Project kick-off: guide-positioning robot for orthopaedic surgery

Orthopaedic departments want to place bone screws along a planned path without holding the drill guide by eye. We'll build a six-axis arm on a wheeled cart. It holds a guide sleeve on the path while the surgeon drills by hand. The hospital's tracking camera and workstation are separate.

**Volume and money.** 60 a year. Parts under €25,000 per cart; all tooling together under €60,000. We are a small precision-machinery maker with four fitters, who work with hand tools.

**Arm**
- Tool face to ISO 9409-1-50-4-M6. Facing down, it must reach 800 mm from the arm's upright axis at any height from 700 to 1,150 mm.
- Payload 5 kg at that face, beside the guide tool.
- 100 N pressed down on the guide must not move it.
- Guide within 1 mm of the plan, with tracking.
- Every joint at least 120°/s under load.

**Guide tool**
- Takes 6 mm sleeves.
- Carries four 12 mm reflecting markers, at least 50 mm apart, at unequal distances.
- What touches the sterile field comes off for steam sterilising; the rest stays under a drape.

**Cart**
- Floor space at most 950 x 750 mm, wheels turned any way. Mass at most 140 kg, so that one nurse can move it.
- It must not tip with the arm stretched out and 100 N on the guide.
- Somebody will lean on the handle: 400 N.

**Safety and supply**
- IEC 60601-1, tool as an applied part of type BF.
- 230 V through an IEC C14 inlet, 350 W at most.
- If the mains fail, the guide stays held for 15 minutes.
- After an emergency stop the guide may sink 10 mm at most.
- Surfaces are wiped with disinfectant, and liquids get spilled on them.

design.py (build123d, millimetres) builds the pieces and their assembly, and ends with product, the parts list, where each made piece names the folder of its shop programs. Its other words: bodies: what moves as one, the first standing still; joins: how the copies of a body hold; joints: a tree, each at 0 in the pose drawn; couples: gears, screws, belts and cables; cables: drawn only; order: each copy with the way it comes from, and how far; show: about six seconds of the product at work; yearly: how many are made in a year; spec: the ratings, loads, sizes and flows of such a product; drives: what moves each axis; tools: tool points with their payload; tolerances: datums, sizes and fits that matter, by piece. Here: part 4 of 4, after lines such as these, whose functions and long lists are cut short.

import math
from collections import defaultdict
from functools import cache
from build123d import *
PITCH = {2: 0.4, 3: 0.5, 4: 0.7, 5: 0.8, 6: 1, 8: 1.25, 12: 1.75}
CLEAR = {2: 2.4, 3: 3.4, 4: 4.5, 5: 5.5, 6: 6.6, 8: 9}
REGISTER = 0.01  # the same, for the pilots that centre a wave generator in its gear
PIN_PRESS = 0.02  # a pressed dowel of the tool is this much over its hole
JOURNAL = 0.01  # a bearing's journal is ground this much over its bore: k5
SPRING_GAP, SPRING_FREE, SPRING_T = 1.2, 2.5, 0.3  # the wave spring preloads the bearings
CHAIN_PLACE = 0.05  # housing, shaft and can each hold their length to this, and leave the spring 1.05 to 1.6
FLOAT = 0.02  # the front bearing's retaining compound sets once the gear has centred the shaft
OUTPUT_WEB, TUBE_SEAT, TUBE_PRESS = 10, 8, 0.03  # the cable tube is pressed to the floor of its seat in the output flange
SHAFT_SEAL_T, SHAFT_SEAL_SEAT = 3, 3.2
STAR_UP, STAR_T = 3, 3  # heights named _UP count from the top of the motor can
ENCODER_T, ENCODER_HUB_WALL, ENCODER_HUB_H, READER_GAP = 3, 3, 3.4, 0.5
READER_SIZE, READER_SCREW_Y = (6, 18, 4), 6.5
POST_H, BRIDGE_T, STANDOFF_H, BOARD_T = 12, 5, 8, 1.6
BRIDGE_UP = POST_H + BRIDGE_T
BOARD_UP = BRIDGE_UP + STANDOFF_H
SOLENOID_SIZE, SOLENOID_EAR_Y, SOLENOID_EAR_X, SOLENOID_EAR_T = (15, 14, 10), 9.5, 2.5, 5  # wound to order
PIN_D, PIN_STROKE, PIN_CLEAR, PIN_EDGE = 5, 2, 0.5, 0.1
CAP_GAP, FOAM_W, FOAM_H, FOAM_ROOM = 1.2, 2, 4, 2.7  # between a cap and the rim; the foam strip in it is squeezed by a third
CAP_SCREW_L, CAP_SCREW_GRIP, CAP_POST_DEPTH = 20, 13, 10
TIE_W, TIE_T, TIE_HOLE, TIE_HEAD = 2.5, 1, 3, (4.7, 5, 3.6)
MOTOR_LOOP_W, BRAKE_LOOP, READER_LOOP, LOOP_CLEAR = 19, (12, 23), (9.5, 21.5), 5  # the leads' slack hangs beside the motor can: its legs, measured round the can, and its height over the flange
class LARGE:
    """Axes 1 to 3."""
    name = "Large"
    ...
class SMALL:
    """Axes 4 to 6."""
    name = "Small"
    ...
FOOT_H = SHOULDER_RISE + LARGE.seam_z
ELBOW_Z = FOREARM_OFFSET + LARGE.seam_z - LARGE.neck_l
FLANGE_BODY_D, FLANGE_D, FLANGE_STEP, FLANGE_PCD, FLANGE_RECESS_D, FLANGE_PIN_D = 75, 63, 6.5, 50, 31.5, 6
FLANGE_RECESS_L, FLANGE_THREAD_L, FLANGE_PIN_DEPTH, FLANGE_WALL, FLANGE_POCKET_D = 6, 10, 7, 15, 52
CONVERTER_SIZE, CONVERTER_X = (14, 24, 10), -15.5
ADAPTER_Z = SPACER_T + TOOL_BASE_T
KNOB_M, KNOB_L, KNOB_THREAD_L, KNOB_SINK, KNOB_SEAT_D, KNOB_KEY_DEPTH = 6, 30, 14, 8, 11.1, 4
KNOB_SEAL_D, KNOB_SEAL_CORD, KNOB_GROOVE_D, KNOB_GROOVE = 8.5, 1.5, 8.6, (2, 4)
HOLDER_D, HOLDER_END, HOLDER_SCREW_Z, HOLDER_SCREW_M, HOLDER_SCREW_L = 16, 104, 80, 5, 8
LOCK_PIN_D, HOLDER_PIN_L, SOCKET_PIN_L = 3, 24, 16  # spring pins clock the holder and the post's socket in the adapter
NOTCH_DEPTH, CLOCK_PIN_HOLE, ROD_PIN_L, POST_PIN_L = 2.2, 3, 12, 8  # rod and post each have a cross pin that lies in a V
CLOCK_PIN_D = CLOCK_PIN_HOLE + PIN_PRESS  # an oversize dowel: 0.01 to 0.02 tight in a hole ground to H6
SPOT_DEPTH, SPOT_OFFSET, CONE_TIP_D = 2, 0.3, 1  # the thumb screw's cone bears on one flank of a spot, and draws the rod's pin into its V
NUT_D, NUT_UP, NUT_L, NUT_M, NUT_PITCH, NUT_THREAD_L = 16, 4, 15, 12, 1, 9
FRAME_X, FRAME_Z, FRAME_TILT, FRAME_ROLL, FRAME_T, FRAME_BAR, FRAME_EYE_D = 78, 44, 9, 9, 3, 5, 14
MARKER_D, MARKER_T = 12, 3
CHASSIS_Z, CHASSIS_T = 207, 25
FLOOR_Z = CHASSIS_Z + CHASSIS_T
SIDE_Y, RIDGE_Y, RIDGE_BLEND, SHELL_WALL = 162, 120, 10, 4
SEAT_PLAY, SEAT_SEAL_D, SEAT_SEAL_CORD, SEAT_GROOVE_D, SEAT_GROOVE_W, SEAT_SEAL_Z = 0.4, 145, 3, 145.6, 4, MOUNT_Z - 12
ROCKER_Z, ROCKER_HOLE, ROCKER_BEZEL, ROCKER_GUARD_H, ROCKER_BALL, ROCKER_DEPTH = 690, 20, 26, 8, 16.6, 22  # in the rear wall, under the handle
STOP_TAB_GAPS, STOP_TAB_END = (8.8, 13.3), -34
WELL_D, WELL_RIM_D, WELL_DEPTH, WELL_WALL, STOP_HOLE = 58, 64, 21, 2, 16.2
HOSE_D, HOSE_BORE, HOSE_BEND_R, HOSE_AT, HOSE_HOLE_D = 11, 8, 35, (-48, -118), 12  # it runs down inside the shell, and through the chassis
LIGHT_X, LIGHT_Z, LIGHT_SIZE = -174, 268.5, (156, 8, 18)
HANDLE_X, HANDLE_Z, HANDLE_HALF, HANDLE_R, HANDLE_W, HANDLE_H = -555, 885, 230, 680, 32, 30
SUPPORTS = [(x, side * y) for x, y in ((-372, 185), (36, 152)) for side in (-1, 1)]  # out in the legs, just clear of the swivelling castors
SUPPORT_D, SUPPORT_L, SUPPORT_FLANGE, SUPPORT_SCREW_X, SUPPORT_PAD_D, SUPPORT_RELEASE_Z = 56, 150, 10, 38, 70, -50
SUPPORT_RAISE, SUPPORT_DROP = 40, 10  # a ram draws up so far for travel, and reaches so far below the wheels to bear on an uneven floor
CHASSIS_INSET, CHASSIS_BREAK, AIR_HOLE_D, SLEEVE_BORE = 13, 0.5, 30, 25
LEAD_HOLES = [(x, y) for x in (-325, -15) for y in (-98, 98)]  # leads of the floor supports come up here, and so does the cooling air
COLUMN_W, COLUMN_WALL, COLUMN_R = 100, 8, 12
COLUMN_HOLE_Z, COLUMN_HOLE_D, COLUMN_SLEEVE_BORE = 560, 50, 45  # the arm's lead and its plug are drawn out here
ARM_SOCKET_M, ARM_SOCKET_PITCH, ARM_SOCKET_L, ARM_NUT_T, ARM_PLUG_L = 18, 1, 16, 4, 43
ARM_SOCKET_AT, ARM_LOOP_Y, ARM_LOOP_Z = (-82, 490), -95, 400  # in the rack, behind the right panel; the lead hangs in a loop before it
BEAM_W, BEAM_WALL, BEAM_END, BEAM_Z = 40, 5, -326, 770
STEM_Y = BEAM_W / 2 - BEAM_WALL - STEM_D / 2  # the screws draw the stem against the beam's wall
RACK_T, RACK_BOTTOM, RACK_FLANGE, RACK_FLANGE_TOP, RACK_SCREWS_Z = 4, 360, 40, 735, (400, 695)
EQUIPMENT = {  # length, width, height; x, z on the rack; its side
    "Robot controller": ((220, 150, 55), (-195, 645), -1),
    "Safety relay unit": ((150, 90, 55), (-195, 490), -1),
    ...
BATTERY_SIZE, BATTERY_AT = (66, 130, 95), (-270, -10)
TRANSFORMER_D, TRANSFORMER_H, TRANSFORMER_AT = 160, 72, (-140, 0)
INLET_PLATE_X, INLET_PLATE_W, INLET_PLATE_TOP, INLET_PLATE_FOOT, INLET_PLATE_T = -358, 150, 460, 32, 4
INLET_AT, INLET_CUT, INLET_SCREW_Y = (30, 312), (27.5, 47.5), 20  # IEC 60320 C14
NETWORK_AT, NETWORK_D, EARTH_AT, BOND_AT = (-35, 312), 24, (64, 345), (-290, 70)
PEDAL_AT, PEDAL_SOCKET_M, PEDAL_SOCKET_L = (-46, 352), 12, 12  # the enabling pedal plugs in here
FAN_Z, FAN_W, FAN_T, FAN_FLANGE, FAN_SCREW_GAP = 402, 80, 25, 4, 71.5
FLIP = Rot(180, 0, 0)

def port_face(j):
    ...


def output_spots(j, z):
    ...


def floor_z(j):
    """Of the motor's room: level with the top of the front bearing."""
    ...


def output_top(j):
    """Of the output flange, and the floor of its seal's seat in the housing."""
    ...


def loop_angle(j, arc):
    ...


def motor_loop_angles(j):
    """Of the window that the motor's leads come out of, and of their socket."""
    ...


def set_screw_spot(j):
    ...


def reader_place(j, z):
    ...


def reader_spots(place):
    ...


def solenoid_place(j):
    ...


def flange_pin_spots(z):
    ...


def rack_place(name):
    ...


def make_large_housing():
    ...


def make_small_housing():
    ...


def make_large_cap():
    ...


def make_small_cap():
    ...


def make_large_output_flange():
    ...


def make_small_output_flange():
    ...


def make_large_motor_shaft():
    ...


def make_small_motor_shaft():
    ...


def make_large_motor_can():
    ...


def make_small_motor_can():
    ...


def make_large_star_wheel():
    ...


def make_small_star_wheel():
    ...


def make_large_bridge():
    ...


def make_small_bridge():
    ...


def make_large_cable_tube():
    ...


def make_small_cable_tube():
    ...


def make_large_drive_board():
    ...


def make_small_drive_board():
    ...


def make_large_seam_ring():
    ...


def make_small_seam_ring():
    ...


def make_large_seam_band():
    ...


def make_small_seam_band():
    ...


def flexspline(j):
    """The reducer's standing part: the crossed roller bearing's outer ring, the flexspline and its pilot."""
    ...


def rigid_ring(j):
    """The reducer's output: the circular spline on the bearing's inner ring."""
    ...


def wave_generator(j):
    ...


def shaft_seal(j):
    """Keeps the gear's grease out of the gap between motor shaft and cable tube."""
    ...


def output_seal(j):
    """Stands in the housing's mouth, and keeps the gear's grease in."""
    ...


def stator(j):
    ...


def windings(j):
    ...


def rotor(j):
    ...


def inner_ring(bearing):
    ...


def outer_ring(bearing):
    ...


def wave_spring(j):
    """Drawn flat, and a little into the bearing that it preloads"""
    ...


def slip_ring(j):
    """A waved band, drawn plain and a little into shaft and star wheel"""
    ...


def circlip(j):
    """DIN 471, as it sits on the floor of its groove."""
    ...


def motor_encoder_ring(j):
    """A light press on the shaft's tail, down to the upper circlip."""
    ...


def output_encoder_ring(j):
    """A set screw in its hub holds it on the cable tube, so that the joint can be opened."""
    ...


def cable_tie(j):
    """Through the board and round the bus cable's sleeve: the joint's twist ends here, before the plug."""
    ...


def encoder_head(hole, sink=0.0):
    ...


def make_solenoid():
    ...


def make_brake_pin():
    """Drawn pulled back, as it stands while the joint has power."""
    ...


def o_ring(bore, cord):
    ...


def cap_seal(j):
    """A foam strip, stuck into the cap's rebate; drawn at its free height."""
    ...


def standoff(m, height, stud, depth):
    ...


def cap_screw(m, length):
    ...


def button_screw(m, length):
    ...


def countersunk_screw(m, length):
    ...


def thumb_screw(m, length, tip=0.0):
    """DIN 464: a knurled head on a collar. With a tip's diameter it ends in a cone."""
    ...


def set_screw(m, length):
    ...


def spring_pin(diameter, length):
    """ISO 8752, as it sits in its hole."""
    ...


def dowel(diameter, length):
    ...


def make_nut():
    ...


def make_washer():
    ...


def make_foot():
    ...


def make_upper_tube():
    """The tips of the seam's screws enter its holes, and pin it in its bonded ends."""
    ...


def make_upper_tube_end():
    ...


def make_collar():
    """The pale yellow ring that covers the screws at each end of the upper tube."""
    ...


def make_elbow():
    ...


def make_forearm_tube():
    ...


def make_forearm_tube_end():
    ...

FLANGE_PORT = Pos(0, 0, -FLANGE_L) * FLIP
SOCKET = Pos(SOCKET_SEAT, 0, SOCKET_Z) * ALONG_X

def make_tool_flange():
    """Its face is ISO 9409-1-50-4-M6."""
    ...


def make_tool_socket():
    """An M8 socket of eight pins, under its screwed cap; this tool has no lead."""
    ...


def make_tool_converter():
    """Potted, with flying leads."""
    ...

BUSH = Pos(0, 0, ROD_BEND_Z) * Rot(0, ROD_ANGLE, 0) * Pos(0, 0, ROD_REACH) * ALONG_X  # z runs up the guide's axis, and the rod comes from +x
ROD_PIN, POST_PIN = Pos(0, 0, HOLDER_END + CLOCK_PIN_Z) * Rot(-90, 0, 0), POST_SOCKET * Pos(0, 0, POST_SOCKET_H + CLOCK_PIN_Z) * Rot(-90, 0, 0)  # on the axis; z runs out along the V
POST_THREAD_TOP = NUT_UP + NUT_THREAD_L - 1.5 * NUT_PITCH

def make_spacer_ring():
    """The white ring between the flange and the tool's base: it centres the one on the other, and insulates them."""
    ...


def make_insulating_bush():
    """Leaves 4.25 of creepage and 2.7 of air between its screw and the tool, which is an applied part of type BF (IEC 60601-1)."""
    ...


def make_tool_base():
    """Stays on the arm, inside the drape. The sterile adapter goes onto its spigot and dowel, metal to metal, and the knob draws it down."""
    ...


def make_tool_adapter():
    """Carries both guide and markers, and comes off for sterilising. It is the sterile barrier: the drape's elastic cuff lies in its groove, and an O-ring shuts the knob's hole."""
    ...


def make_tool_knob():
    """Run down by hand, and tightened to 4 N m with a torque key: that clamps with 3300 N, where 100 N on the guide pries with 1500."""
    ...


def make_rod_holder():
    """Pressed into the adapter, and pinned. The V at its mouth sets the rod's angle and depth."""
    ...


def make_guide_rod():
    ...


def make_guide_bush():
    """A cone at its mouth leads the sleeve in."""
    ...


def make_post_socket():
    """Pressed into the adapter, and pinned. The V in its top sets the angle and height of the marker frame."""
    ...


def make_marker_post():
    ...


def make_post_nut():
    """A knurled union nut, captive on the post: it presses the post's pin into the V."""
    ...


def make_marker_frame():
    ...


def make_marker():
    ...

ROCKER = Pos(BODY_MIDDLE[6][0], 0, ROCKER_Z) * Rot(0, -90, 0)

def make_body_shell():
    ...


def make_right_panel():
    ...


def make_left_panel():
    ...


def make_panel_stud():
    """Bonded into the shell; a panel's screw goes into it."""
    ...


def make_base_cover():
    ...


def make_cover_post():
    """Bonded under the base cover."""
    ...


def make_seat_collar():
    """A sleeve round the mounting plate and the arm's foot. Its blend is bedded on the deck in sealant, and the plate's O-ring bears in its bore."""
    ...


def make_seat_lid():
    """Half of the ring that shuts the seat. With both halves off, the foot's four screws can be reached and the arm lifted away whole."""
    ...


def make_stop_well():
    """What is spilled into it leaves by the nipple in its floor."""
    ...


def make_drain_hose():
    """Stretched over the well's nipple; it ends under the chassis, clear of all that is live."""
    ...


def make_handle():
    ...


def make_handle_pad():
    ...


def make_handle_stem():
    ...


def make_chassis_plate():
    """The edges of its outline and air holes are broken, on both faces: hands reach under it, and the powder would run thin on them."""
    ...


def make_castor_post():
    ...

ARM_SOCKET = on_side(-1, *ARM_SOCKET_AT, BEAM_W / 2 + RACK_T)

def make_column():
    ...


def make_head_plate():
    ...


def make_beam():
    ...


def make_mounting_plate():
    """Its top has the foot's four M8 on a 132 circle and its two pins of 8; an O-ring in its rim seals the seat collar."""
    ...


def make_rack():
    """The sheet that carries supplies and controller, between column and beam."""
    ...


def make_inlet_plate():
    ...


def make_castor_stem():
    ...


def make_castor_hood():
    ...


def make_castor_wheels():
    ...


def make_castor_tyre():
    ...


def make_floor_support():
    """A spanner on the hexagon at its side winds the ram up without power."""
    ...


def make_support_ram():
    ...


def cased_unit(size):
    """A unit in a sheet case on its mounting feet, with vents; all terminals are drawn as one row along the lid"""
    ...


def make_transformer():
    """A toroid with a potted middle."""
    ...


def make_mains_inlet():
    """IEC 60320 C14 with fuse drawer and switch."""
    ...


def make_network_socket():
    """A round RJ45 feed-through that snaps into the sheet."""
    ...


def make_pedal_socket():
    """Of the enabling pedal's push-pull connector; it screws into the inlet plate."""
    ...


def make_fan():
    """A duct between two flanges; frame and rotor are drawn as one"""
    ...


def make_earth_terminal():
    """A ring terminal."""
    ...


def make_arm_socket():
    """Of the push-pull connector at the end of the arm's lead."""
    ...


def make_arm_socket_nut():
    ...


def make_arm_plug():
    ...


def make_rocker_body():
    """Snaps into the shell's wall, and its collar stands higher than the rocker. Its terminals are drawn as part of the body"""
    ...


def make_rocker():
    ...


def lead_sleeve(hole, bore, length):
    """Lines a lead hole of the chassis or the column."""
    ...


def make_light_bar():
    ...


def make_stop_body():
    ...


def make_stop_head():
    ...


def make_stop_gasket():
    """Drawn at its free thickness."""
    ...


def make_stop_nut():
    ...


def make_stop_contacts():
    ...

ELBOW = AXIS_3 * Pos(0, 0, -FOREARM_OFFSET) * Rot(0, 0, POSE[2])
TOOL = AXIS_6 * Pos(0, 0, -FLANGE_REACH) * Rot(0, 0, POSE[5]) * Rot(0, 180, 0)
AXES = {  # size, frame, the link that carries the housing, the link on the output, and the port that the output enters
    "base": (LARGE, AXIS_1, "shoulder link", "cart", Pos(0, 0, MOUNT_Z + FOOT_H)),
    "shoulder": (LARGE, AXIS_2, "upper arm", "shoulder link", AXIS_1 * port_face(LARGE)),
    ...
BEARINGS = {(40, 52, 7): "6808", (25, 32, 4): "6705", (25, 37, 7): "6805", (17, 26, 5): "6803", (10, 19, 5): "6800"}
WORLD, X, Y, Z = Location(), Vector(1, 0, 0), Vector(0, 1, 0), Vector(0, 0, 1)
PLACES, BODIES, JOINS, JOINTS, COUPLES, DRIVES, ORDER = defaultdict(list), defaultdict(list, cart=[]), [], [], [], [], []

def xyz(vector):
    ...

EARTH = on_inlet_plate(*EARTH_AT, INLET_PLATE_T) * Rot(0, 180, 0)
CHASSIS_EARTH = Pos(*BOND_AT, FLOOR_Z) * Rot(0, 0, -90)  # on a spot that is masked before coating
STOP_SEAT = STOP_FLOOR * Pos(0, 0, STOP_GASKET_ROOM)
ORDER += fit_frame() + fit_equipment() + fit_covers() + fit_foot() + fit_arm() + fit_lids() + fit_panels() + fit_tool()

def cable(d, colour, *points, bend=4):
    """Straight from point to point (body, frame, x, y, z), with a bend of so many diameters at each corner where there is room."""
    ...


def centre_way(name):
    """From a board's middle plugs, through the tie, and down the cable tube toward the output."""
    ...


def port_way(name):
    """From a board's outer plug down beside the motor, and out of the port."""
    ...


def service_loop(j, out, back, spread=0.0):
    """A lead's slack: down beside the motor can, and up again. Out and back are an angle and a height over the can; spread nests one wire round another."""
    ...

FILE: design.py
def joint_leads(name):
    """Motor, brake and encoders. Their slack lets the board be held 50 mm over its standoffs while they are plugged into its underside; it is then tucked down beside the can."""
    j, frame, link, _, _ = AXES[name]

    def lead(d, colour, *spots):
        return cable(d, colour, *[(link, frame * Pos(0, 0, j.can_top), *spot) for spot in spots], bend=3)

    def rising(place, *heights):
        return [(place * Pos(0, 0, z)).position for z in heights]

    (window, socket), skim, leads = motor_loop_angles(j), j.lead_d, []
    coil_r, coil_top = (j.stator_d + j.stator_bore) / 4 - j.winding_rim / 4, j.stack_z + j.stack_l + j.winding_h - j.can_top
    for k, colour in ((-1, "red"), (0, "white"), (1, "black")):
        spread = 1.2 * k * j.lead_d
        leads.append(lead(j.lead_d, colour, *rising(Rot(0, 0, window) * Pos(coil_r, spread, 0), coil_top, skim), *service_loop(j, (window, skim), (socket, skim), spread),
                          *rising(Rot(0, 0, socket) * Pos(math.hypot(*j.lead_at), -spread, 0), skim, BOARD_UP)))
    magnet, (out, back), over = Pos(0, 0, -j.can_top) * solenoid_place(j), (j.brake_angle - loop_angle(j, arc) for arc in BRAKE_LOOP), SOLENOID_SIZE[2] + 3.5
    for spread, colour in ((-0.5, "red"), (0.5, "black")):
        leads.append(lead(0.9, colour, *rising(magnet * Pos(SOLENOID_EAR_X + spread, 0, 0), SOLENOID_SIZE[2], over), *service_loop(j, (out, over), (back, over + 2), spread),
                          *rising(magnet * Pos(j.brake_lead_x, spread, 0), over + 2, BOARD_UP)))
    face = reader_place(j, 0).position.X + READER_SIZE[0] / 2
    for side, z in ((1, POST_H - READER_SIZE[2] / 2), (-1, BRIDGE_UP + READER_SIZE[2] / 2)):
        out, back = (side * loop_angle(j, arc) for arc in READER_LOOP)
        leads.append(lead(1.5, "grey", (face, side * READER_SIZE[1] / 5, z), *service_loop(j, (out, z), (back, STAR_UP + STAR_T)), *rising(Pos(j.reader_plug[0], side * j.reader_plug[1], 0), POST_H + 2, BOARD_UP)))
    return leads


def terminal(name, x, out=0.0):
    """A point over a unit's row of terminals, at the cart's x."""
    (_, _, height), (middle, _), _ = EQUIPMENT[name]
    return tuple((rack_place(name) * Pos(x - middle, 0, height + out)).position)


def wire(d, colour, *points):
    return cable(d, colour, *[("cart", WORLD, *point) for point in points])


def between(d, colour, first, x_first, second, x_second, out):
    """From one unit to another on the same side of the rack."""
    return wire(d, colour, terminal(first, x_first), terminal(first, x_first, out), terminal(second, x_second, out), terminal(second, x_second))


def round_rack(d, colour, first, x_first, second, x_second, out):
    """From a unit on the left of the rack, round its rear edge, to one on the right."""
    a, b, rear = terminal(first, x_first, out), terminal(second, x_second, out), BEAM_END - 14
    return wire(d, colour, terminal(first, x_first), a, (rear, *a[1:]), (rear, *b[1:]), b, terminal(second, x_second))


def under_rack(d, colour, first, x_first, second, x_second, out):
    """From a unit on the right of the rack, under its lower edge, to one on the left."""
    a, b, low = terminal(first, x_first, out), terminal(second, x_second, out), RACK_BOTTOM - 12
    return wire(d, colour, terminal(first, x_first), a, (*a[:2], low), (*b[:2], low), b, terminal(second, x_second))


def up_to(d, colour, points, name, x, out):
    """Along points, then up the rack to a unit's terminal."""
    end = terminal(name, x, out)
    return wire(d, colour, *points, (*end[:2], points[-1][2]), end, terminal(name, x))


def cart_cables():
    inlet_x, coil_top, (coil_x, _) = INLET_PLATE_X + 24, FLOOR_Z + TRANSFORMER_H, TRANSFORMER_AT
    earth, bond = ((place * Pos(0, -12, 0.5)).position for place in (EARTH, CHASSIS_EARTH))
    cables = [
        up_to(5, "grey", [(inlet_x, *INLET_AT), (inlet_x + 16, *INLET_AT), (inlet_x + 16, INLET_AT[0], 345)], "Inrush limiter", -250, 30),
        wire(5, "grey", terminal("Inrush limiter", coil_x), terminal("Inrush limiter", coil_x, 30), (coil_x, -55, coil_top)),
        wire(2.5, "green", (inlet_x, INLET_AT[0] + 8, 298), (inlet_x + 10, INLET_AT[0] + 8, 298), (inlet_x + 10, earth.Y, 298), (earth.X + 4, earth.Y, 312), tuple(earth)),
        wire(2.5, "green", (inlet_x, INLET_AT[0], 296), (inlet_x + 10, INLET_AT[0], 296), (inlet_x + 10, INLET_AT[0], 270), (inlet_x + 10, bond.Y, 255), (bond.X - 12, bond.Y, bond.Z + 3), tuple(bond)),
        wire(5, "grey", (coil_x + 15, 55, coil_top), terminal("Motor supply", coil_x + 15, 30), terminal("Motor supply", coil_x + 15)),
        between(4, "red", "Motor supply", -150, "Logic supply", -150, 25),
        round_rack(5, "red", "Motor supply", -280, "Safety relay unit", -255, 25),
        round_rack(4, "red", "Logic supply", -258, "Robot controller", -290, 45),
        round_rack(4, "red", "Logic supply", -264, "Safety relay unit", -240, 35),
        between(4, "grey", "Robot controller", -205, "Safety relay unit", -205, 20),
        under_rack(4, "red", "Safety relay unit", -225, "Support driver", -215, 30),
        under_rack(4, "grey", "Robot controller", -185, "Support driver", -205, 42),
        *(up_to(1.5, colour, [(ROCKER.position.X + ROCKER_DEPTH, k, ROCKER_Z), (-360, k, ROCKER_Z), (-335, -105 + k, ROCKER_Z + k)], "Robot controller", -232 - k, 26)
          for colour, k in (("white", -4), ("black", 0), ("brown", 4))),
        up_to(5, "red", [(*BATTERY_AT, FLOOR_Z + BATTERY_SIZE[2]), (*BATTERY_AT, 345)], "Motor supply", -240, 50),
        *(up_to(1.5, colour, [(INLET_PLATE_X + INLET_PLATE_T + FAN_T, 39, FAN_Z + k), (-315, 39, FAN_Z + k)], "Logic supply", -225 - k, 14) for colour, k in (("red", -2), ("black", 2))),
        up_to(5, "blue", [(INLET_PLATE_X + 26, *NETWORK_AT), (-316, *NETWORK_AT), (-316, -110, NETWORK_AT[1] + 30)], "Robot controller", -275, 32),
        up_to(4, "grey", [(INLET_PLATE_X + PEDAL_SOCKET_L, *PEDAL_AT), (-322, *PEDAL_AT), (-322, -124, PEDAL_AT[1])], "Robot controller", -260, 45),
    ]
    for k, tab in enumerate(GridLocations(*STOP_TAB_GAPS, 2, 2)):
        stop, x = (STOP_SEAT * tab * Pos(0, 0, STOP_TAB_END)).position, -165 + 5 * k
        cables.append(wire(1.5, "yellow", tuple(stop), (stop.X - 4, stop.Y - 20, stop.Z - 50), terminal("Safety relay unit", x, 45), terminal("Safety relay unit", x)))
    for k, (support, (x, y)) in enumerate(zip(SUPPORTS, LEAD_HOLES)):
        start = Vector(*support, 175) + (Vector(x, y) - Vector(support)).normalized() * SUPPORT_D / 2
        cables.append(up_to(4, "black", [tuple(start), (x, y, 175), (x, y, 335 + 5 * k), (-190 + 10 * k, y, 335 + 5 * k)], "Support driver", -190 + 10 * k, 28))
    for k, side in enumerate((-1, 1)):
        cables.append(up_to(2.5, "black", [(LIGHT_X, side * SIDE_Y, LIGHT_Z), (LIGHT_X, side * 120, LIGHT_Z), (LIGHT_X, side * 120, 322)], "Robot controller", -130 + 12 * k, 35))
    return cables


def bus_cables():
    """48 V and RS-485 from board to board: loose PTFE wires, which twist in the cable tubes through each joint's range."""
    (x, height), low = ARM_SOCKET_AT, RACK_BOTTOM - 12
    out, behind, back = terminal("Safety relay unit", -135, 30), *((ARM_SOCKET * Pos(0, 0, -ARM_SOCKET_L - more)).position for more in (35, 0))
    feed = [terminal("Safety relay unit", -135), out, (x - 18, out[1], low), (x, behind.Y, low), behind, back]
    loop = [("cart", WORLD, *spot) for spot in ((x, ARM_LOOP_Y, height), (x, ARM_LOOP_Y, ARM_LOOP_Z), (0, ARM_LOOP_Y, ARM_LOOP_Z), (0, ARM_LOOP_Y, COLUMN_HOLE_Z), (0, 0, COLUMN_HOLE_Z))]
    thick, thin, pair, face, z = LARGE.bus_d, SMALL.bus_d, 2.2, CONVERTER_X + CONVERTER_SIZE[0] / 2, -FLANGE_WALL - CONVERTER_SIZE[2] / 2
    runs = (
        (thick, ("cart", ARM_SOCKET, 0, 0, ARM_PLUG_L), *loop, *centre_way("base")[::-1]),
        (thick, *port_way("base"), *centre_way("shoulder")[::-1]),
        (thick, *port_way("shoulder"), *port_way("elbow")[::-1]),
        (thin, *centre_way("elbow"), ("forearm", ELBOW, 0, 0, 30), ("forearm", ELBOW, 40, 0, 0), *port_way("wrist 1")[::-1]),
        (thin, *centre_way("wrist 1"), *port_way("wrist 2")[::-1]),
        (thin, *centre_way("wrist 2"), *port_way("wrist 3")[::-1]),
        (pair, *centre_way("wrist 3"), ("tool", TOOL, 0, 0, z), ("tool", TOOL, face, 0, z)),
        (pair, ("tool", TOOL, face, 7, z), ("tool", TOOL, 5, 7, z), ("tool", TOOL * SOCKET, 0, 0, -18), ("tool", TOOL * SOCKET, 0, 0, -10)),
    )
    return [wire(thick, "black", *feed)] + [cable(d, "black", *points, bend=3) for d, *points in runs]


def placed(piece, shape):
    return [place * shape for place in PLACES[piece]]


if __name__ == "__main__":
    assembly = Compound(children=[
        *placed("Chassis plate", make_chassis_plate()),  # Chassis plate
        *placed("Column", make_column()),  # Column
        *placed("Castor post", make_castor_post()),  # Castor post
        *placed("Head plate", make_head_plate()),  # Head plate
        *placed("Beam", make_beam()),  # Beam
        *placed("Castor stem", make_castor_stem()),  # Castor stem
        *placed("Castor hood", make_castor_hood()),  # Castor hood
        *placed("Castor wheels", make_castor_wheels()),  # Castor wheels
        *placed("Castor tyre", make_castor_tyre()),  # Castor tyre
        *placed("Floor support", make_floor_support()),  # Floor support
        *placed("Support ram", make_support_ram()),  # Support ram
        *placed("Lead sleeve", lead_sleeve(AIR_HOLE_D, SLEEVE_BORE, CHASSIS_T)),  # Lead sleeve
        *placed("Column sleeve", lead_sleeve(COLUMN_HOLE_D, COLUMN_SLEEVE_BORE, COLUMN_WALL)),  # Column sleeve
        *placed("Arm socket", make_arm_socket()),  # Arm socket
        *placed("Arm socket nut", make_arm_socket_nut()),  # Arm socket nut
        *placed("Arm plug", make_arm_plug()),  # Arm plug
        *placed("Isolating transformer", make_transformer()),  # Isolating transformer
        *placed("Earth terminal", make_earth_terminal()),  # Earth terminal
        *placed("Battery", cased_unit(BATTERY_SIZE)),  # Battery
        *placed("Rack", make_rack()),  # Rack
        *placed("Robot controller", cased_unit(EQUIPMENT["Robot controller"][0])),  # Robot controller
        *placed("Safety relay unit", cased_unit(EQUIPMENT["Safety relay unit"][0])),  # Safety relay unit
        *placed("Inrush limiter", cased_unit(EQUIPMENT["Inrush limiter"][0])),  # Inrush limiter
        *placed("Motor supply", cased_unit(EQUIPMENT["Motor supply"][0])),  # Motor supply
        *placed("Logic supply", cased_unit(EQUIPMENT["Logic supply"][0])),  # Logic supply
        *placed("Support driver", cased_unit(EQUIPMENT["Support driver"][0])),  # Support driver
        *placed("Inlet plate", make_inlet_plate()),  # Inlet plate
        *placed("Network socket", make_network_socket()),  # Network socket
        *placed("Pedal socket", make_pedal_socket()),  # Pedal socket
        *placed("Mains inlet", make_mains_inlet()),  # Mains inlet
        *placed("Fan", make_fan()),  # Fan
        *placed("Base cover", make_base_cover()),  # Base cover
        *placed("Cover post", make_cover_post()),  # Cover post
        *placed("Body shell", make_body_shell()),  # Body shell
        *placed("Stop well", make_stop_well()),  # Stop well
        *placed("Drain hose", make_drain_hose()),  # Drain hose
        *placed("Panel stud", make_panel_stud()),  # Panel stud
        *placed("Light bar", make_light_bar()),  # Light bar
        *placed("Stop button body", make_stop_body()),  # Stop button body
        *placed("Stop button head", make_stop_head()),  # Stop button head
        *placed("Stop button gasket", make_stop_gasket()),  # Stop button gasket
        *placed("Stop button nut", make_stop_nut()),  # Stop button nut
        *placed("Stop button contacts", make_stop_contacts()),  # Stop button contacts
        *placed("Rocker body", make_rocker_body()),  # Rocker body
        *placed("Rocker", make_rocker()),  # Rocker
        *placed("Handle stem", make_handle_stem()),  # Handle stem
        *placed("Handle", make_handle()),  # Handle
        *placed("Handle pad", make_handle_pad()),  # Handle pad
        *placed("Right panel", make_right_panel()),  # Right panel
        *placed("Left panel", make_left_panel()),  # Left panel
        *placed("Mounting plate", make_mounting_plate()),  # Mounting plate
        *placed("Foot", make_foot()),  # Foot
        *placed("Seat collar", make_seat_collar()),  # Seat collar
        *placed("Seat seal", o_ring(SEAT_SEAL_D, SEAT_SEAL_CORD)),  # Seat seal
        *placed("Seat lid", make_seat_lid()),  # Seat lid
        *placed("Large housing", make_large_housing()),  # Large housing
        *placed("Large motor shaft", make_large_motor_shaft()),  # Large motor shaft
        *placed("Large motor rotor", rotor(LARGE)),  # Large motor rotor
        *placed("Large motor can", make_large_motor_can()),  # Large motor can
        *placed("Large cap post", standoff(LARGE.cap_m, LARGE.cap_post_h, LARGE.cap_post_stud, CAP_POST_DEPTH)),  # Large cap post
        *placed("Large wave spring", wave_spring(LARGE)),  # Large wave spring
        *placed("Large motor stator", stator(LARGE)),  # Large motor stator
        *placed("Large motor windings", windings(LARGE)),  # Large motor windings
        *placed("Large flexspline", flexspline(LARGE)),  # Large flexspline
        *placed("Large rigid ring", rigid_ring(LARGE)),  # Large rigid ring
        *placed("Large wave generator", wave_generator(LARGE)),  # Large wave generator
        *placed("Large output flange", make_large_output_flange()),  # Large output flange
        *placed("Large cable tube", make_large_cable_tube()),  # Large cable tube
        *placed("Large output seal", output_seal(LARGE)),  # Large output seal
        *placed("Large shaft seal", shaft_seal(LARGE)),  # Large shaft seal
        *placed("Large circlip", circlip(LARGE)),  # Large circlip
        *placed("Large slip ring", slip_ring(LARGE)),  # Large slip ring
        *placed("Large star wheel", make_large_star_wheel()),  # Large star wheel
        *placed("Large motor encoder ring", motor_encoder_ring(LARGE)),  # Large motor encoder ring
        *placed("Large output encoder ring", output_encoder_ring(LARGE)),  # Large output encoder ring
        *placed("Brake solenoid", make_solenoid()),  # Brake solenoid
        *placed("Brake pin", make_brake_pin()),  # Brake pin
        *placed("Large bridge", make_large_bridge()),  # Large bridge
        *placed("Motor encoder head", encoder_head(2)),  # Motor encoder head
        *placed("Output encoder head", encoder_head(CLEAR[2], 2)),  # Output encoder head
        *placed("Bridge post", standoff(3, POST_H, 6, 7)),  # Bridge post
        *placed("Board standoff", standoff(3, STANDOFF_H, 10, 6)),  # Board standoff
        *placed("Large drive board", make_large_drive_board()),  # Large drive board
        *placed("Large cable tie", cable_tie(LARGE)),  # Large cable tie
        *placed("Large seam ring", make_large_seam_ring()),  # Large seam ring
        *placed("Large seam band", make_large_seam_band()),  # Large seam band
        *placed("Upper tube", make_upper_tube()),  # Upper tube
        *placed("Upper tube end", make_upper_tube_end()),  # Upper tube end
        *placed("Collar", make_collar()),  # Collar
        *placed("Large cap", make_large_cap()),  # Large cap
        *placed("Large cap seal", cap_seal(LARGE)),  # Large cap seal
        *placed("Elbow", make_elbow()),  # Elbow
        *placed("Forearm tube", make_forearm_tube()),  # Forearm tube
        *placed("Forearm tube end", make_forearm_tube_end()),  # Forearm tube end
        *placed("Small housing", make_small_housing()),  # Small housing
        *placed("Small motor shaft", make_small_motor_shaft()),  # Small motor shaft
        *placed("Small motor rotor", rotor(SMALL)),  # Small motor rotor
        *placed("Small motor can", make_small_motor_can()),  # Small motor can
        *placed("Small cap post", standoff(SMALL.cap_m, SMALL.cap_post_h, SMALL.cap_post_stud, CAP_POST_DEPTH)),  # Small cap post
        *placed("Small wave spring", wave_spring(SMALL)),  # Small wave spring
        *placed("Small motor stator", stator(SMALL)),  # Small motor stator
        *placed("Small motor windings", windings(SMALL)),  # Small motor windings
        *placed("Small flexspline", flexspline(SMALL)),  # Small flexspline
        *placed("Small rigid ring", rigid_ring(SMALL)),  # Small rigid ring
        *placed("Small wave generator", wave_generator(SMALL)),  # Small wave generator
        *placed("Small output flange", make_small_output_flange()),  # Small output flange
        *placed("Small cable tube", make_small_cable_tube()),  # Small cable tube
        *placed("Small output seal", output_seal(SMALL)),  # Small output seal
        *placed("Small shaft seal", shaft_seal(SMALL)),  # Small shaft seal
        *placed("Small circlip", circlip(SMALL)),  # Small circlip
        *placed("Small slip ring", slip_ring(SMALL)),  # Small slip ring
        *placed("Small star wheel", make_small_star_wheel()),  # Small star wheel
        *placed("Small motor encoder ring", motor_encoder_ring(SMALL)),  # Small motor encoder ring
        *placed("Small output encoder ring", output_encoder_ring(SMALL)),  # Small output encoder ring
        *placed("Small bridge", make_small_bridge()),  # Small bridge
        *placed("Small drive board", make_small_drive_board()),  # Small drive board
        *placed("Small cable tie", cable_tie(SMALL)),  # Small cable tie
        *placed("Small seam ring", make_small_seam_ring()),  # Small seam ring
        *placed("Small seam band", make_small_seam_band()),  # Small seam band
        *placed("Tool flange", make_tool_flange()),  # Tool flange
        *placed("Tool socket", make_tool_socket()),  # Tool socket
        *placed("Tool converter", make_tool_converter()),  # Tool converter
        *placed("Small cap", make_small_cap()),  # Small cap
        *placed("Small cap seal", cap_seal(SMALL)),  # Small cap seal
        *placed("Tool base", make_tool_base()),  # Tool base
        *placed("Tool adapter", make_tool_adapter()),  # Tool adapter
        *placed("Insulating bush", make_insulating_bush()),  # Insulating bush
        *placed("Tool knob", make_tool_knob()),  # Tool knob
        *placed("Knob seal", o_ring(KNOB_SEAL_D, KNOB_SEAL_CORD)),  # Knob seal
        *placed("Rod holder", make_rod_holder()),  # Rod holder
        *placed("Guide rod", make_guide_rod()),  # Guide rod
        *placed("Guide bush", make_guide_bush()),  # Guide bush
        *placed("Marker post", make_marker_post()),  # Marker post
        *placed("Marker frame", make_marker_frame()),  # Marker frame
        *placed("Spacer ring", make_spacer_ring()),  # Spacer ring
        *placed("Marker", make_marker()),  # Marker
        *placed("Post socket", make_post_socket()),  # Post socket
        *placed("Post nut", make_post_nut()),  # Post nut
        *placed("Bearing 6705 inner ring", inner_ring((25, 32, 4))),  # Bearing 6705 inner ring
        *placed("Bearing 6705 outer ring", outer_ring((25, 32, 4))),  # Bearing 6705 outer ring
        *placed("Bearing 6800 inner ring", inner_ring((10, 19, 5))),  # Bearing 6800 inner ring
        *placed("Bearing 6800 outer ring", outer_ring((10, 19, 5))),  # Bearing 6800 outer ring
        *placed("Bearing 6803 inner ring", inner_ring((17, 26, 5))),  # Bearing 6803 inner ring
        *placed("Bearing 6803 outer ring", outer_ring((17, 26, 5))),  # Bearing 6803 outer ring
        *placed("Bearing 6805 inner ring", inner_ring((25, 37, 7))),  # Bearing 6805 inner ring
        *placed("Bearing 6805 outer ring", outer_ring((25, 37, 7))),  # Bearing 6805 outer ring
        *placed("Bearing 6808 inner ring", inner_ring((40, 52, 7))),  # Bearing 6808 inner ring
        *placed("Bearing 6808 outer ring", outer_ring((40, 52, 7))),  # Bearing 6808 outer ring
        *placed("Button screw M5x12", button_screw(5, 12)),  # Button screw M5x12
        *placed("Button screw M6x22", button_screw(6, 22)),  # Button screw M6x22
        *placed("Countersunk screw M3x6", countersunk_screw(3, 6)),  # Countersunk screw M3x6
        *placed("Countersunk screw M3x10", countersunk_screw(3, 10)),  # Countersunk screw M3x10
        *placed("Countersunk screw M4x16", countersunk_screw(4, 16)),  # Countersunk screw M4x16
        *placed("Oversize dowel 3x8", dowel(CLOCK_PIN_D, POST_PIN_L)),  # Oversize dowel 3x8
        *placed("Oversize dowel 3x12", dowel(CLOCK_PIN_D, ROD_PIN_L)),  # Oversize dowel 3x12
        *placed("Dowel 4x6", dowel(4, 6)),  # Dowel 4x6
        *placed("Dowel 6x10", dowel(6, 10)),  # Dowel 6x10
        *placed("Dowel 6x14", dowel(6, 14)),  # Dowel 6x14
        *placed("Dowel 8x20", dowel(8, 20)),  # Dowel 8x20
        *placed("Nut M4", make_nut()),  # Nut M4
        *placed("Screw M2x10", cap_screw(2, 10)),  # Screw M2x10
        *placed("Screw M3x6", cap_screw(3, 6)),  # Screw M3x6
        *placed("Screw M3x20", cap_screw(3, 20)),  # Screw M3x20
        *placed("Screw M4x6", cap_screw(4, 6)),  # Screw M4x6
        *placed("Screw M4x20", cap_screw(4, 20)),  # Screw M4x20
        *placed("Screw M5x10", cap_screw(5, 10)),  # Screw M5x10
        *placed("Screw M6x12", cap_screw(6, 12)),  # Screw M6x12
        *placed("Screw M6x16", cap_screw(6, 16)),  # Screw M6x16
        *placed("Screw M6x20", cap_screw(6, 20)),  # Screw M6x20
        *placed("Screw M6x30", cap_screw(6, 30)),  # Screw M6x30
        *placed("Screw M6x40", cap_screw(6, 40)),  # Screw M6x40
        *placed("Screw M8x20", cap_screw(8, 20)),  # Screw M8x20
        *placed("Screw M8x25", cap_screw(8, 25)),  # Screw M8x25
        *placed("Screw M8x35", cap_screw(8, 35)),  # Screw M8x35
        *placed("Screw M8x80", cap_screw(8, 80)),  # Screw M8x80
        *placed("Set screw M2x3", set_screw(2, 3)),  # Set screw M2x3
        *placed("Spring pin 3x16", spring_pin(3, 16)),  # Spring pin 3x16
        *placed("Spring pin 3x24", spring_pin(3, 24)),  # Spring pin 3x24

        *placed("Thread lock screw M3x6", cap_screw(3, 6)),  # Thread lock screw M3x6
        *placed("Thread lock screw M3x8", cap_screw(3, 8)),  # Thread lock screw M3x8
        *placed("Thread lock screw M3x16", cap_screw(3, 16)),  # Thread lock screw M3x16
        *placed("Thread lock screw M3x22", cap_screw(3, 22)),  # Thread lock screw M3x22
        *placed("Thread lock screw M4x12", cap_screw(4, 12)),  # Thread lock screw M4x12
        *placed("Thread lock screw M4x16", cap_screw(4, 16)),  # Thread lock screw M4x16
        *placed("Thread lock screw M4x30", cap_screw(4, 30)),  # Thread lock screw M4x30
        *placed("Thumb screw M3x6", thumb_screw(3, 6)),  # Thumb screw M3x6
        *placed("Cone point thumb screw M5x8", thumb_screw(5, 8, CONE_TIP_D)),  # Cone point thumb screw M5x8
        *placed("Washer M6", make_washer()),  # Washer M6
    ])


# ================================================================ the product
def made(name, material, finish, folder=None, **more):
    return {name: {"folder": folder or name.lower().replace(" ", "_"), "material": material, "finish": finish, **more}}


def bought(name, what, material, finish, grams, **more):
    return {name: {"bought": what, "material": material, "finish": finish, "grams": grams, **more}}


def thread(m, spots, length, male=False, pitch=None):
    """Threads that run from each spot along its -z."""
    return [{"male": male, "d": m, "pitch": pitch or PITCH[m], "from": xyz(spot.position), "to": xyz((spot * Pos(0, 0, -length)).position)} for spot in spots]


def joint_pieces(j, reducer_grams, motor, motor_grams):
    n, reducer = j.name, f"hollow strain wave reducer with crossed roller bearing, size {j.gear_size}, 100 to 1, {j.gear_d} x {j.gear_l}, tilting moment {j.gear_tilt} N m"
    post_threads = thread(j.cap_m, [WORLD], j.cap_post_stud, male=True) + thread(j.cap_m, [Pos(0, 0, j.cap_post_h)], CAP_POST_DEPTH)
    return (made(f"{n} housing", CAST_ALUMINIUM, DARK_GREY) | made(f"{n} cap", "PA12", SILVER) | made(f"{n} output flange", ALUMINIUM, HARD_ANODISED) | made(f"{n} motor shaft", "steel C45", "blackened steel")
            | made(f"{n} motor can", ALUMINIUM, "aluminium") | made(f"{n} star wheel", "steel C45", "blackened steel") | made(f"{n} bridge", ALUMINIUM, "aluminium")
            | made(f"{n} cable tube", STAINLESS, "steel") | made(f"{n} drive board", "FR4", "green plastic") | made(f"{n} seam ring", "acetal (POM)", "#c4c6c9 plastic", flexible=True)
            | made(f"{n} seam band", "rubber EPDM", "black rubber")
            | bought(f"{n} flexspline", reducer, "steel", "steel", reducer_grams[0])
            | bought(f"{n} rigid ring", reducer, "steel", "steel", reducer_grams[1], threads=thread(j.gear_m, [spot * FLIP for spot in output_spots(j, j.output_z)], OUTPUT_WEB))
            | bought(f"{n} wave generator", reducer, "steel", "steel", reducer_grams[2])
            | bought(f"{n} motor stator", motor, "steel", "dark grey steel", motor_grams[0]) | bought(f"{n} motor windings", motor, "copper", "copper", motor_grams[1])
            | bought(f"{n} motor rotor", motor, "steel", "nickel", motor_grams[2])
            | bought(f"{n} wave spring", f"wave spring washer for bearing {BEARINGS[j.rear_bearing]}, strip {SPRING_T}, free height {SPRING_FREE}", "spring steel", "blackened steel", 1, flexible=True)
            | bought(f"{n} slip ring", f"tolerance ring {j.rear_bearing[0]} x {STAR_T}, torque limiter of the brake, slips at {j.slip} N m", "spring steel", "steel", 1)
            | bought(f"{n} circlip", f"shaft circlip DIN 471 {j.rear_bearing[0]} x {j.clip_t}", "spring steel", "blackened steel", round(j.clip_groove_d**2 / 310, 1), flexible=True)
            | bought(f"{n} motor encoder ring", f"incremental magnetic encoder ring {j.encoder_d} mm", "steel", "black plastic", round(j.encoder_d**2 / 120))
            | bought(f"{n} output encoder ring", f"absolute magnetic encoder ring {j.encoder_d} mm on a hub", "steel", "black plastic", round(j.encoder_d**2 / 100), threads=thread(2, [set_screw_spot(j)], ENCODER_HUB_WALL))
            | bought(f"{n} cap post", f"hexagon standoff M{j.cap_m} x {j.cap_post_h}, male {j.cap_post_stud} and female, with thread lock", "steel", "zinc steel", round(j.cap_m**2 * j.cap_post_h / 50), threads=post_threads)
            | bought(f"{n} shaft seal", f"lip seal for grease, G {j.tube_bearing[0]} x {j.shaft_seal_d} x {SHAFT_SEAL_T}", "rubber NBR", "black rubber", round(j.shaft_seal_d**2 / 400, 1))
            | bought(f"{n} cable tie", f"cable tie {TIE_W} x 100, nylon, 80 N", "PA6", "white plastic", 0.3, flexible=True)
            | bought(f"{n} output seal", f"thin rotary lip seal for grease, {j.seal_d} x {j.seal_seat_d} x {j.seal_t}", "rubber NBR", "black rubber", round(j.seal_d * j.seal_t / 55, 1))
            | bought(f"{n} cap seal", f"self-adhesive foam strip {FOAM_W} x {FOAM_H}, closed-cell EPDM", "foam", "black foam", 1))


def sized(d, z, size, place=WORLD, **more):
    """A round face about that place's z, and its fit."""
    return {"at": xyz((place * Pos(d / 2, 0, z)).position), "size": size, **more}


def step_at(d, z):
    """A flat face in the chain of lengths that sets the wave spring's room."""
    return {"at": [-d / 2, 0, z], "place": CHAIN_PLACE}


def port_fit(j, face):
    return sized(j.spigot_d, -2, "H7", face)


def spigot_fit(j, face_z):
    return sized(j.spigot_d - j.spigot_play, face_z - 2, "h7")


def toleranced(datums, *features):
    return {"general": "ISO 2768-mK", "datums": datums, "features": list(features)}


def joint_tolerances(j):
    """What centres the wave generator in its gear, preloads the motor's bearings, seals the output and joins the next link. Each piece's datums are its seat and its pilot."""
    pilot, spigot = sized(j.gear_pilot_d, j.seat_z + 2, "H6"), sized(j.can_d - REGISTER, j.web_z - 1, "h6")
    front, rear, output = j.front_bearing, j.rear_bearing, sized(j.output_d, j.output_z + 1, "H7")
    return {f"{j.name} housing": toleranced([[1 - j.gear_d / 2, 1, j.seat_z], pilot["at"]], pilot, sized(front[1] + FLOAT, j.front_z + 2, "H6", position=0.02), sized(j.can_d, j.web_z - 1, "H6", position=0.02),
                                            sized(j.seal_seat_d, output_top(j) - 2, "H8", position=0.05), port_fit(j, port_face(j)), step_at(front[1] - 1, j.front_z), step_at(j.can_d + 3, j.web_z)),
            f"{j.name} motor can": toleranced([[j.can_flange_d / 2 - 1, 0, j.web_z], spigot["at"]], spigot, sized(rear[1] + REGISTER, j.rear_z + 2, "H6", position=0.02), step_at(rear[1] - 2, j.rear_z + rear[2] + SPRING_GAP)),
            f"{j.name} motor shaft": toleranced([[front[0] / 2 + 0.5, 0, floor_z(j)], [(front[0] + JOURNAL) / 2, 0, j.front_z + 2]], step_at(rear[0] + 1, j.rear_z)),
            f"{j.name} output flange": toleranced([[j.flex_d / 2, 0, j.output_z], output["at"]], output, sized(j.seal_d, output_top(j) - 2, "h8", position=0.05, ra=0.4), spigot_fit(j, j.seam_z))}


def link_tolerances():
    """The other ports and spigots, and the holes of the tool's pressed pins."""
    ports = (("Foot", LARGE, Pos(0, 0, FOOT_H)), ("Elbow", LARGE, Pos(0, 0, ELBOW_Z + LARGE.neck_l)), ("Tool flange", SMALL, FLANGE_PORT))
    pins = (("Guide rod", ROD_PIN, CLOCK_PIN_HOLE, "H6"), ("Marker post", POST_PIN, CLOCK_PIN_HOLE, "H6"), ("Tool base", flange_pin_spots(ADAPTER_Z - 2)[0], FLANGE_PIN_D - PIN_PRESS, "H7"))
    return ({name: toleranced([xyz((face * Pos(j.neck_d / 2 - 1, 0, 0)).position), port_fit(j, face)["at"]], port_fit(j, face)) for name, j, face in ports}
            | {name: toleranced([[j.spigot_d / 2 + 2, 0, 0], spigot_fit(j, 0)["at"]], spigot_fit(j, 0)) for name, j in (("Upper tube end", LARGE), ("Forearm tube end", SMALL))}
            | {name: {"general": "ISO 2768-mK", "features": [sized(d, 0, size, place)]} for name, place, d, size in pins})


def standard_pieces():
    pieces = {"Washer M6": {"bought": "ISO7089 M6"}, "Nut M4": {"bought": "ISO4032 M4"}, "Seat seal": {"bought": f"ORING {SEAT_SEAL_D}x{SEAT_SEAL_CORD}"}}
    for name in PLACES:
        kind, _, size = name.rpartition(" ")
        if kind in STANDARDS:
            pieces[name] = {"bought": f"{STANDARDS[kind]} {size}"}
    for kind, m, length, grams in (("Thumb screw", 3, 6, 3), ("Cone point thumb screw", HOLDER_SCREW_M, HOLDER_SCREW_L, 15)):
        pieces |= bought(f"{kind} M{m}x{length}", f"knurled {kind.lower()} DIN 464 M{m}x{length}", "stainless steel", "steel", grams, threads=thread(m, [WORLD], length, male=True))
    for d, length in ((LOCK_PIN_D, HOLDER_PIN_L), (LOCK_PIN_D, SOCKET_PIN_L)):
        pieces |= bought(f"Spring pin {d}x{length}", f"slotted spring pin ISO 8752 {d} x {length}", "stainless steel", "steel", round(d * d * length / 270, 1))
    for length in (ROD_PIN_L, POST_PIN_L):
        pieces |= bought(f"Oversize dowel {CLOCK_PIN_HOLE}x{length}", f"oversize dowel pin {CLOCK_PIN_D:g} x {length}, ground to h5", "stainless steel", "steel", round(length / 18, 1))
    for (bore, outside, width), number in BEARINGS.items():
        for part, share in (("inner", 0.3), ("outer", 0.7)):
            name, what = f"Bearing {number} {part} ring", f"sealed thin section ball bearing {number}-2RS, {bore} x {outside} x {width}"
            pieces |= bought(name, what, "steel", "steel", round(share * SEALED_GRAMS[number], 1)) if number in SEALED_GRAMS else {name: {"bought": f"BEARING {number}"}}
    return pieces


ALUMINIUM, CAST_ALUMINIUM, STEEL, STAINLESS, INSTRUMENT_STEEL = "aluminium 6061-T6", "aluminium A356", "mild steel S235", "stainless steel 304", "stainless steel 420"
DARK_GREY, SILVER, WHITE, TEAL, PALE_YELLOW, FRAME_GREY = "#55585c paint", "#b9bcc0 paint", "#f1f1ee plastic", "#1f8f96 paint", "#d9d29a plastic", "#4a4d52 paint"
HARD_ANODISED = "#85837d aluminium"
STANDARDS = {"Screw": "ISO4762", "Thread lock screw": "ISO4762", "Button screw": "ISO7380", "Countersunk screw": "ISO10642", "Set screw": "ISO4026", "Dowel": "ISO2338"}
SEALED_GRAMS = {"6808": 33, "6705": 7}  # the front bearings shut the gear's chamber
CASTOR = "twin wheel castor 100 mm with brake, stem M12 x 25, 110 kg"
SUPPORT = f"electric levelling foot, linear actuator 24 V 1500 N, stroke {SUPPORT_RAISE + SUPPORT_DROP}, self-locking, with limit switches, potentiometer and hand release"
STOP_BUTTON = "emergency stop button 16 mm, 30 mm head, twist release, 2 NC, IP65, with panel gasket"
SOLENOID = f"pull solenoid 72 ohm with brake pin and a spring of 1.2 N, stroke {PIN_STROKE}, pulled in by a pulse of 48 V"
ROCKER_SWITCH = f"round rocker switch with guard collar, hole {ROCKER_HOLE}, (on)-off-(on), 24 V 6 A, snap-in for a wall of {SHELL_WALL}"
ARM_CONNECTOR = f"push-pull connector, 4 contacts, 48 V 19 A, panel socket M{ARM_SOCKET_M} x {ARM_SOCKET_PITCH} with nut, and cable plug"

product = {
    "name": "Orthopedic surgical navigation robot: six-axis guide-positioning arm on its cart",
    "yearly": 60,
    "pieces": joint_pieces(LARGE, (740, 500, 200), "frameless torque motor 85 x 13, bore 51, 48 V, 1.4 N m", (164, 168, 120))
    | joint_pieces(SMALL, (240, 155, 55), "frameless torque motor 50 x 8, bore 26, 48 V, 0.25 N m", (40, 43, 32))
    | made("Foot", ALUMINIUM, "aluminium") | made("Upper tube", ALUMINIUM, "aluminium") | made("Upper tube end", ALUMINIUM, "aluminium") | made("Collar", "rubber EPDM", PALE_YELLOW)
    | made("Elbow", CAST_ALUMINIUM, DARK_GREY) | made("Forearm tube", ALUMINIUM, "aluminium") | made("Forearm tube end", ALUMINIUM, "aluminium") | made("Tool flange", ALUMINIUM, "aluminium")
    | made("Spacer ring", "acetal (POM)", WHITE) | made("Tool base", STAINLESS, "steel") | made("Tool adapter", ALUMINIUM, HARD_ANODISED)
    | made("Rod holder", STAINLESS, "steel") | made("Guide rod", INSTRUMENT_STEEL, "steel") | made("Guide bush", INSTRUMENT_STEEL, "steel") | made("Marker frame", INSTRUMENT_STEEL, "steel")
    | made("Marker post", INSTRUMENT_STEEL, "steel") | made("Post nut", STAINLESS, "steel", threads=thread(NUT_M, [Pos(0, 0, NUT_THREAD_L)], NUT_THREAD_L, pitch=NUT_PITCH))
    | made("Post socket", STAINLESS, "steel", threads=thread(NUT_M, [Pos(0, 0, POST_THREAD_TOP)], POST_THREAD_TOP - 2, male=True, pitch=NUT_PITCH))
    | made("Body shell", "PA6", SILVER) | made("Right panel", "ABS", WHITE) | made("Left panel", "ABS", WHITE) | made("Panel stud", ALUMINIUM, "aluminium")
    | made("Base cover", "ABS", "#4c4f54 plastic") | made("Cover post", ALUMINIUM, "aluminium") | made("Seat collar", "PA12", SILVER) | made("Seat lid", "PA12", SILVER) | made("Stop well", "PA12", SILVER)
    | made("Handle", CAST_ALUMINIUM, TEAL) | made("Handle pad", "acrylic", PALE_YELLOW) | made("Handle stem", "aluminium 6061-T4", TEAL)
    | made("Chassis plate", STEEL, FRAME_GREY) | made("Castor post", STEEL, FRAME_GREY) | made("Column", STEEL, FRAME_GREY) | made("Head plate", STEEL, FRAME_GREY) | made("Beam", STEEL, FRAME_GREY)
    | made("Mounting plate", ALUMINIUM, "aluminium") | made("Rack", "galvanised steel DX51D", "zinc steel") | made("Inlet plate", "galvanised steel DX51D", "zinc steel")
    | made("Insulating bush", "phenolic laminate", "brown plastic") | made("Tool knob", INSTRUMENT_STEEL, "steel", threads=thread(KNOB_M, [Pos(0, 0, KNOB_THREAD_L - KNOB_L)], KNOB_THREAD_L, male=True))
    | bought("Knob seal", f"O-ring {KNOB_SEAL_D} x {KNOB_SEAL_CORD}, silicone", "silicone", "red rubber", 0.1)
    | bought("Drain hose", f"silicone hose {HOSE_BORE} x {HOSE_D}", "silicone", "white rubber", 33, flexible=True)
    | bought("Brake solenoid", SOLENOID, "steel", "zinc steel", 12) | bought("Brake pin", SOLENOID, "steel", "steel", 2.4)
    | bought("Motor encoder head", "incremental magnetic encoder head, 3.3 V", "plastic", "black plastic", 1, threads=thread(2, reader_spots(Pos(0, 0, READER_SIZE[2])), READER_SIZE[2]))
    | bought("Output encoder head", "absolute magnetic encoder head, 19 bit, SSI, 3.3 V", "plastic", "black plastic", 1)
    | bought("Bridge post", "hexagon standoff M3 x 12, male and female", "brass", "brass", 2.5, threads=thread(3, [WORLD], 6, male=True) + thread(3, [Pos(0, 0, POST_H)], 7))
    | bought("Board standoff", "hexagon standoff M3 x 8, male 10 and female", "brass", "brass", 2, threads=thread(3, [WORLD], 10, male=True) + thread(3, [Pos(0, 0, STANDOFF_H)], 6))
    | bought("Tool socket", "panel socket M8, 8 pins, with cap", "brass", "nickel", 6, threads=thread(8, [WORLD], 10, male=True, pitch=1))
    | bought("Tool converter", "isolated converter 48 V to 24 V 0.5 A, short-circuit proof, potted", "plastic", "black plastic", 9)
    | bought("Arm socket", ARM_CONNECTOR, "brass", "chrome", 25, threads=thread(ARM_SOCKET_M, [WORLD], ARM_SOCKET_L, male=True, pitch=ARM_SOCKET_PITCH)) | bought("Arm plug", ARM_CONNECTOR, "brass", "chrome", 45)
    | bought("Arm socket nut", ARM_CONNECTOR, "brass", "nickel", 5, threads=thread(ARM_SOCKET_M, [Pos(0, 0, -RACK_T)], ARM_NUT_T, pitch=ARM_SOCKET_PITCH))
    | bought("Rocker body", ROCKER_SWITCH, "PA6", "black plastic", 5) | bought("Rocker", ROCKER_SWITCH, "PC", "black plastic", 2)
    | bought("Marker", f"infrared reflecting disc marker {MARKER_D} mm on an M3 stud", "plastic", "#8d8b86 plastic", 1, threads=thread(3, [WORLD], FRAME_T, male=True))
    | bought("Castor stem", CASTOR, "steel", "zinc steel", 150, threads=thread(12, [Pos(0, 0, 25)], 25, male=True)) | bought("Castor hood", CASTOR, "PA6", "#6d7075 plastic", 260)
    | bought("Castor wheels", CASTOR, "PA6", "#8b8e92 plastic", 240) | bought("Castor tyre", CASTOR, "polyurethane", "#2b2c2e plastic", 65)
    | bought("Floor support", SUPPORT, "aluminium", "#3a3c40 paint", 900) | bought("Support ram", SUPPORT, "steel", "steel", 450)
    | bought("Isolating transformer", "medical toroidal isolating transformer 230 V 800 VA with thermal fuse", "copper", "black plastic", 6500)
    | bought("Battery", "battery pack LiFePO4 48 V 3 Ah, 15 A, with protection and thermistor", "plastic", "black plastic", 1400)
    | bought("Robot controller", "fanless robot controller 24 V 30 W, with inputs for the stop signal, the rocker and both contacts of the enabling pedal, and outputs for the lamps", "aluminium", "#2e3033 paint", 1600)
    | bought("Safety relay unit", "safety relay unit 24 V for stop category 1: an instant contact, two contactors 48 V 25 A that drop 1 s later, a 24 V relay interlocked with them, and a brake chopper", "steel", "yellow paint", 750)
    | bought("Inrush limiter", "inrush current limiter 230 V 16 A with bypass relay, 23 A peak for 0.3 s, on mounting feet", "plastic", "#2e3033 plastic", 200)
    | bought("Support driver", "driver for four linear actuators 24 V 4 A, with current limit", "aluminium", "#2e3033 paint", 200)
    | bought("Motor supply", "enclosed medical power supply 230 V to 48 V 600 W with battery charger and unbroken change-over, on mounting feet", "aluminium", "aluminium", 1300)
    | bought("Logic supply", "enclosed converter 48 V to 24 V 150 W, on mounting feet", "aluminium", "aluminium", 700)
    | bought("Mains inlet", "mains inlet IEC 60320 C14 with two fuses T 4 A and a two-pole switch, 250 V 10 A", "plastic", "black plastic", 35)
    | bought("Network socket", "RJ45 feed-through socket, snap-in", "plastic", "black plastic", 15)
    | bought("Pedal socket", f"three-position enabling pedal, two contacts 24 V, IPX8, on a 5 m cable with push-pull plug and panel socket M{PEDAL_SOCKET_M} x 1", "brass", "chrome", 10,
             threads=thread(PEDAL_SOCKET_M, [WORLD], PEDAL_SOCKET_L, male=True, pitch=1))
    | bought("Fan", "fan 80 x 25, 24 V 2 W", "plastic", "black plastic", 75) | bought("Lead sleeve", f"rubber cable grommet sleeve for a {AIR_HOLE_D} mm hole, {CHASSIS_T} long", "rubber EPDM", "black rubber", 7)
    | bought("Column sleeve", f"rubber cable grommet sleeve for a {COLUMN_HOLE_D} mm hole, {COLUMN_WALL} long", "rubber EPDM", "black rubber", 6)
    | bought("Earth terminal", "ring terminal M4", "copper", "tin", 1) | bought("Light bar", "LED light bar 24 V 2 W, blue", "PC", "#3f7fe0 plastic", 25)
    | bought("Stop button body", STOP_BUTTON, "plastic", "yellow plastic", 6, threads=thread(16, [WORLD], 9.5, male=True, pitch=1)) | bought("Stop button head", STOP_BUTTON, "plastic", "#c0281e plastic", 8)
    | bought("Stop button nut", STOP_BUTTON, "plastic", "black plastic", 1, threads=thread(16, [Pos(0, 0, -WELL_WALL)], 4, pitch=1)) | bought("Stop button contacts", STOP_BUTTON, "plastic", "black plastic", 8)
    | bought("Stop button gasket", STOP_BUTTON, "rubber NBR", "black rubber", 0.2)
    | standard_pieces(),
    "tolerances": joint_tolerances(LARGE) | joint_tolerances(SMALL) | link_tolerances(),
    "bodies": dict(BODIES),
    "joins": JOINS,
    "joints": JOINTS,
    "couples": COUPLES,
    # Through 101 to 1 at 77% the large motor gives 108 N m all day, and the small one 19, of which its reducer bears 11. 180 degrees a second is 3030 rpm:
    # the large motor reaches that lightly loaded, and 140 degrees a second at its rated torque.
    "drives": DRIVES,
    "tools": [{"on": "Tool flange-1", "at": xyz(TOOL.position), "payload_kg": 5}],
    # Rails: 230 V 3.5 A from the fused and switched inlet, through the inrush limiter and the isolating transformer, to the motor supply; earth has a screw of its own on the inlet plate and another on the chassis.
    # 48 V 12.5 A from the motor supply feeds the logic supply and, through both contactors of the safety relay unit and the connector in the rack, the bus cable. The battery backs it: without mains
    # the motors go on holding the guide for 20 minutes, and the arm can be driven away. The arm sees only this 48 V, two means of patient protection from the mains, and the tool is insulated from the arm.
    # 24 V 6 A from the logic supply feeds controller (and its light bars), safety relay unit and fan, and through the interlocked relay the support driver, which alone feeds the four floor supports.
    # That relay closes only while the arm's contactors are open. The rocker under the handle is an input of the controller, which obeys it only with the arm parked.
    # The enabling pedal's two contacts are inputs too, closed only in its middle position: unless both are closed, the controller stops the arm and holds it there with the motors.
    # The stop button's two contacts make a stop of category 1: at once the supports lose power and the controller brakes every axis to rest with its motor and sets its pin; 1 s later both contactors drop, whatever it has done.
    # The bus cable (48 V, return, RS-485 pair) runs from board to board, with a plug for power and one for data, each small enough for the cable tubes. The wrists hang on the elbow board's
    # fuse of 6.3 A. The pair ends at the last board; only power goes on, to the converter that gives the tool socket its isolated 24 V 0.5 A.
    # Each drive board makes its own 12 V and 3.3 V, and has one plug each for its motor (three phases; large 9 A rated and 13 A peak on two contacts a phase, small 2 and 5 on one),
    # its brake solenoid (32 W for 50 ms, then held at 0.3 W; the pin falls in without power), its motor encoder and its output encoder.
    "cables": bus_cables() + [lead for name in AXES for lead in joint_leads(name)] + cart_cables(),
    "order": ORDER,
    "show": [
        {"move": {"base": 75, "shoulder": 12, "elbow": 15, "wrist 1": 40, "wrist 2": 35, "wrist 3": -50}, "seconds": 1.6},
        {"move": {"base": -35, "shoulder": -22, "elbow": 45, "wrist 1": 10, "wrist 2": -35, "wrist 3": 45}, "seconds": 2},
        {"move": {"base": -20, "shoulder": -34, "elbow": 42, "wrist 1": 8, "wrist 2": -20, "wrist 3": 20}, "seconds": 1.2},
        {"move": dict.fromkeys(AXES, 0), "seconds": 1.4},
        {"move": {f"{name} brake": -PIN_STROKE for name in AXES}, "seconds": 0.2},
    ],
    # The mass is an estimate: 18.4 kg of arm on a cart of about 100 kg.
    "spec": {"grams": 118000, "volts": 230, "watts": 350, "mates": [["Tool flange-1", "PCD 50"]],
             "loads": [{"on": "Handle-1", "newtons": 400, "way": [0, 0, -1], "at": [HANDLE_X, STEM_Y, HANDLE_Z]},  # someone leans on it
                       {"on": "Guide bush-1", "newtons": 100, "way": [0, 0, -1], "at": xyz((TOOL * BUSH).position)}]},  # about what makes the wrist give way
}
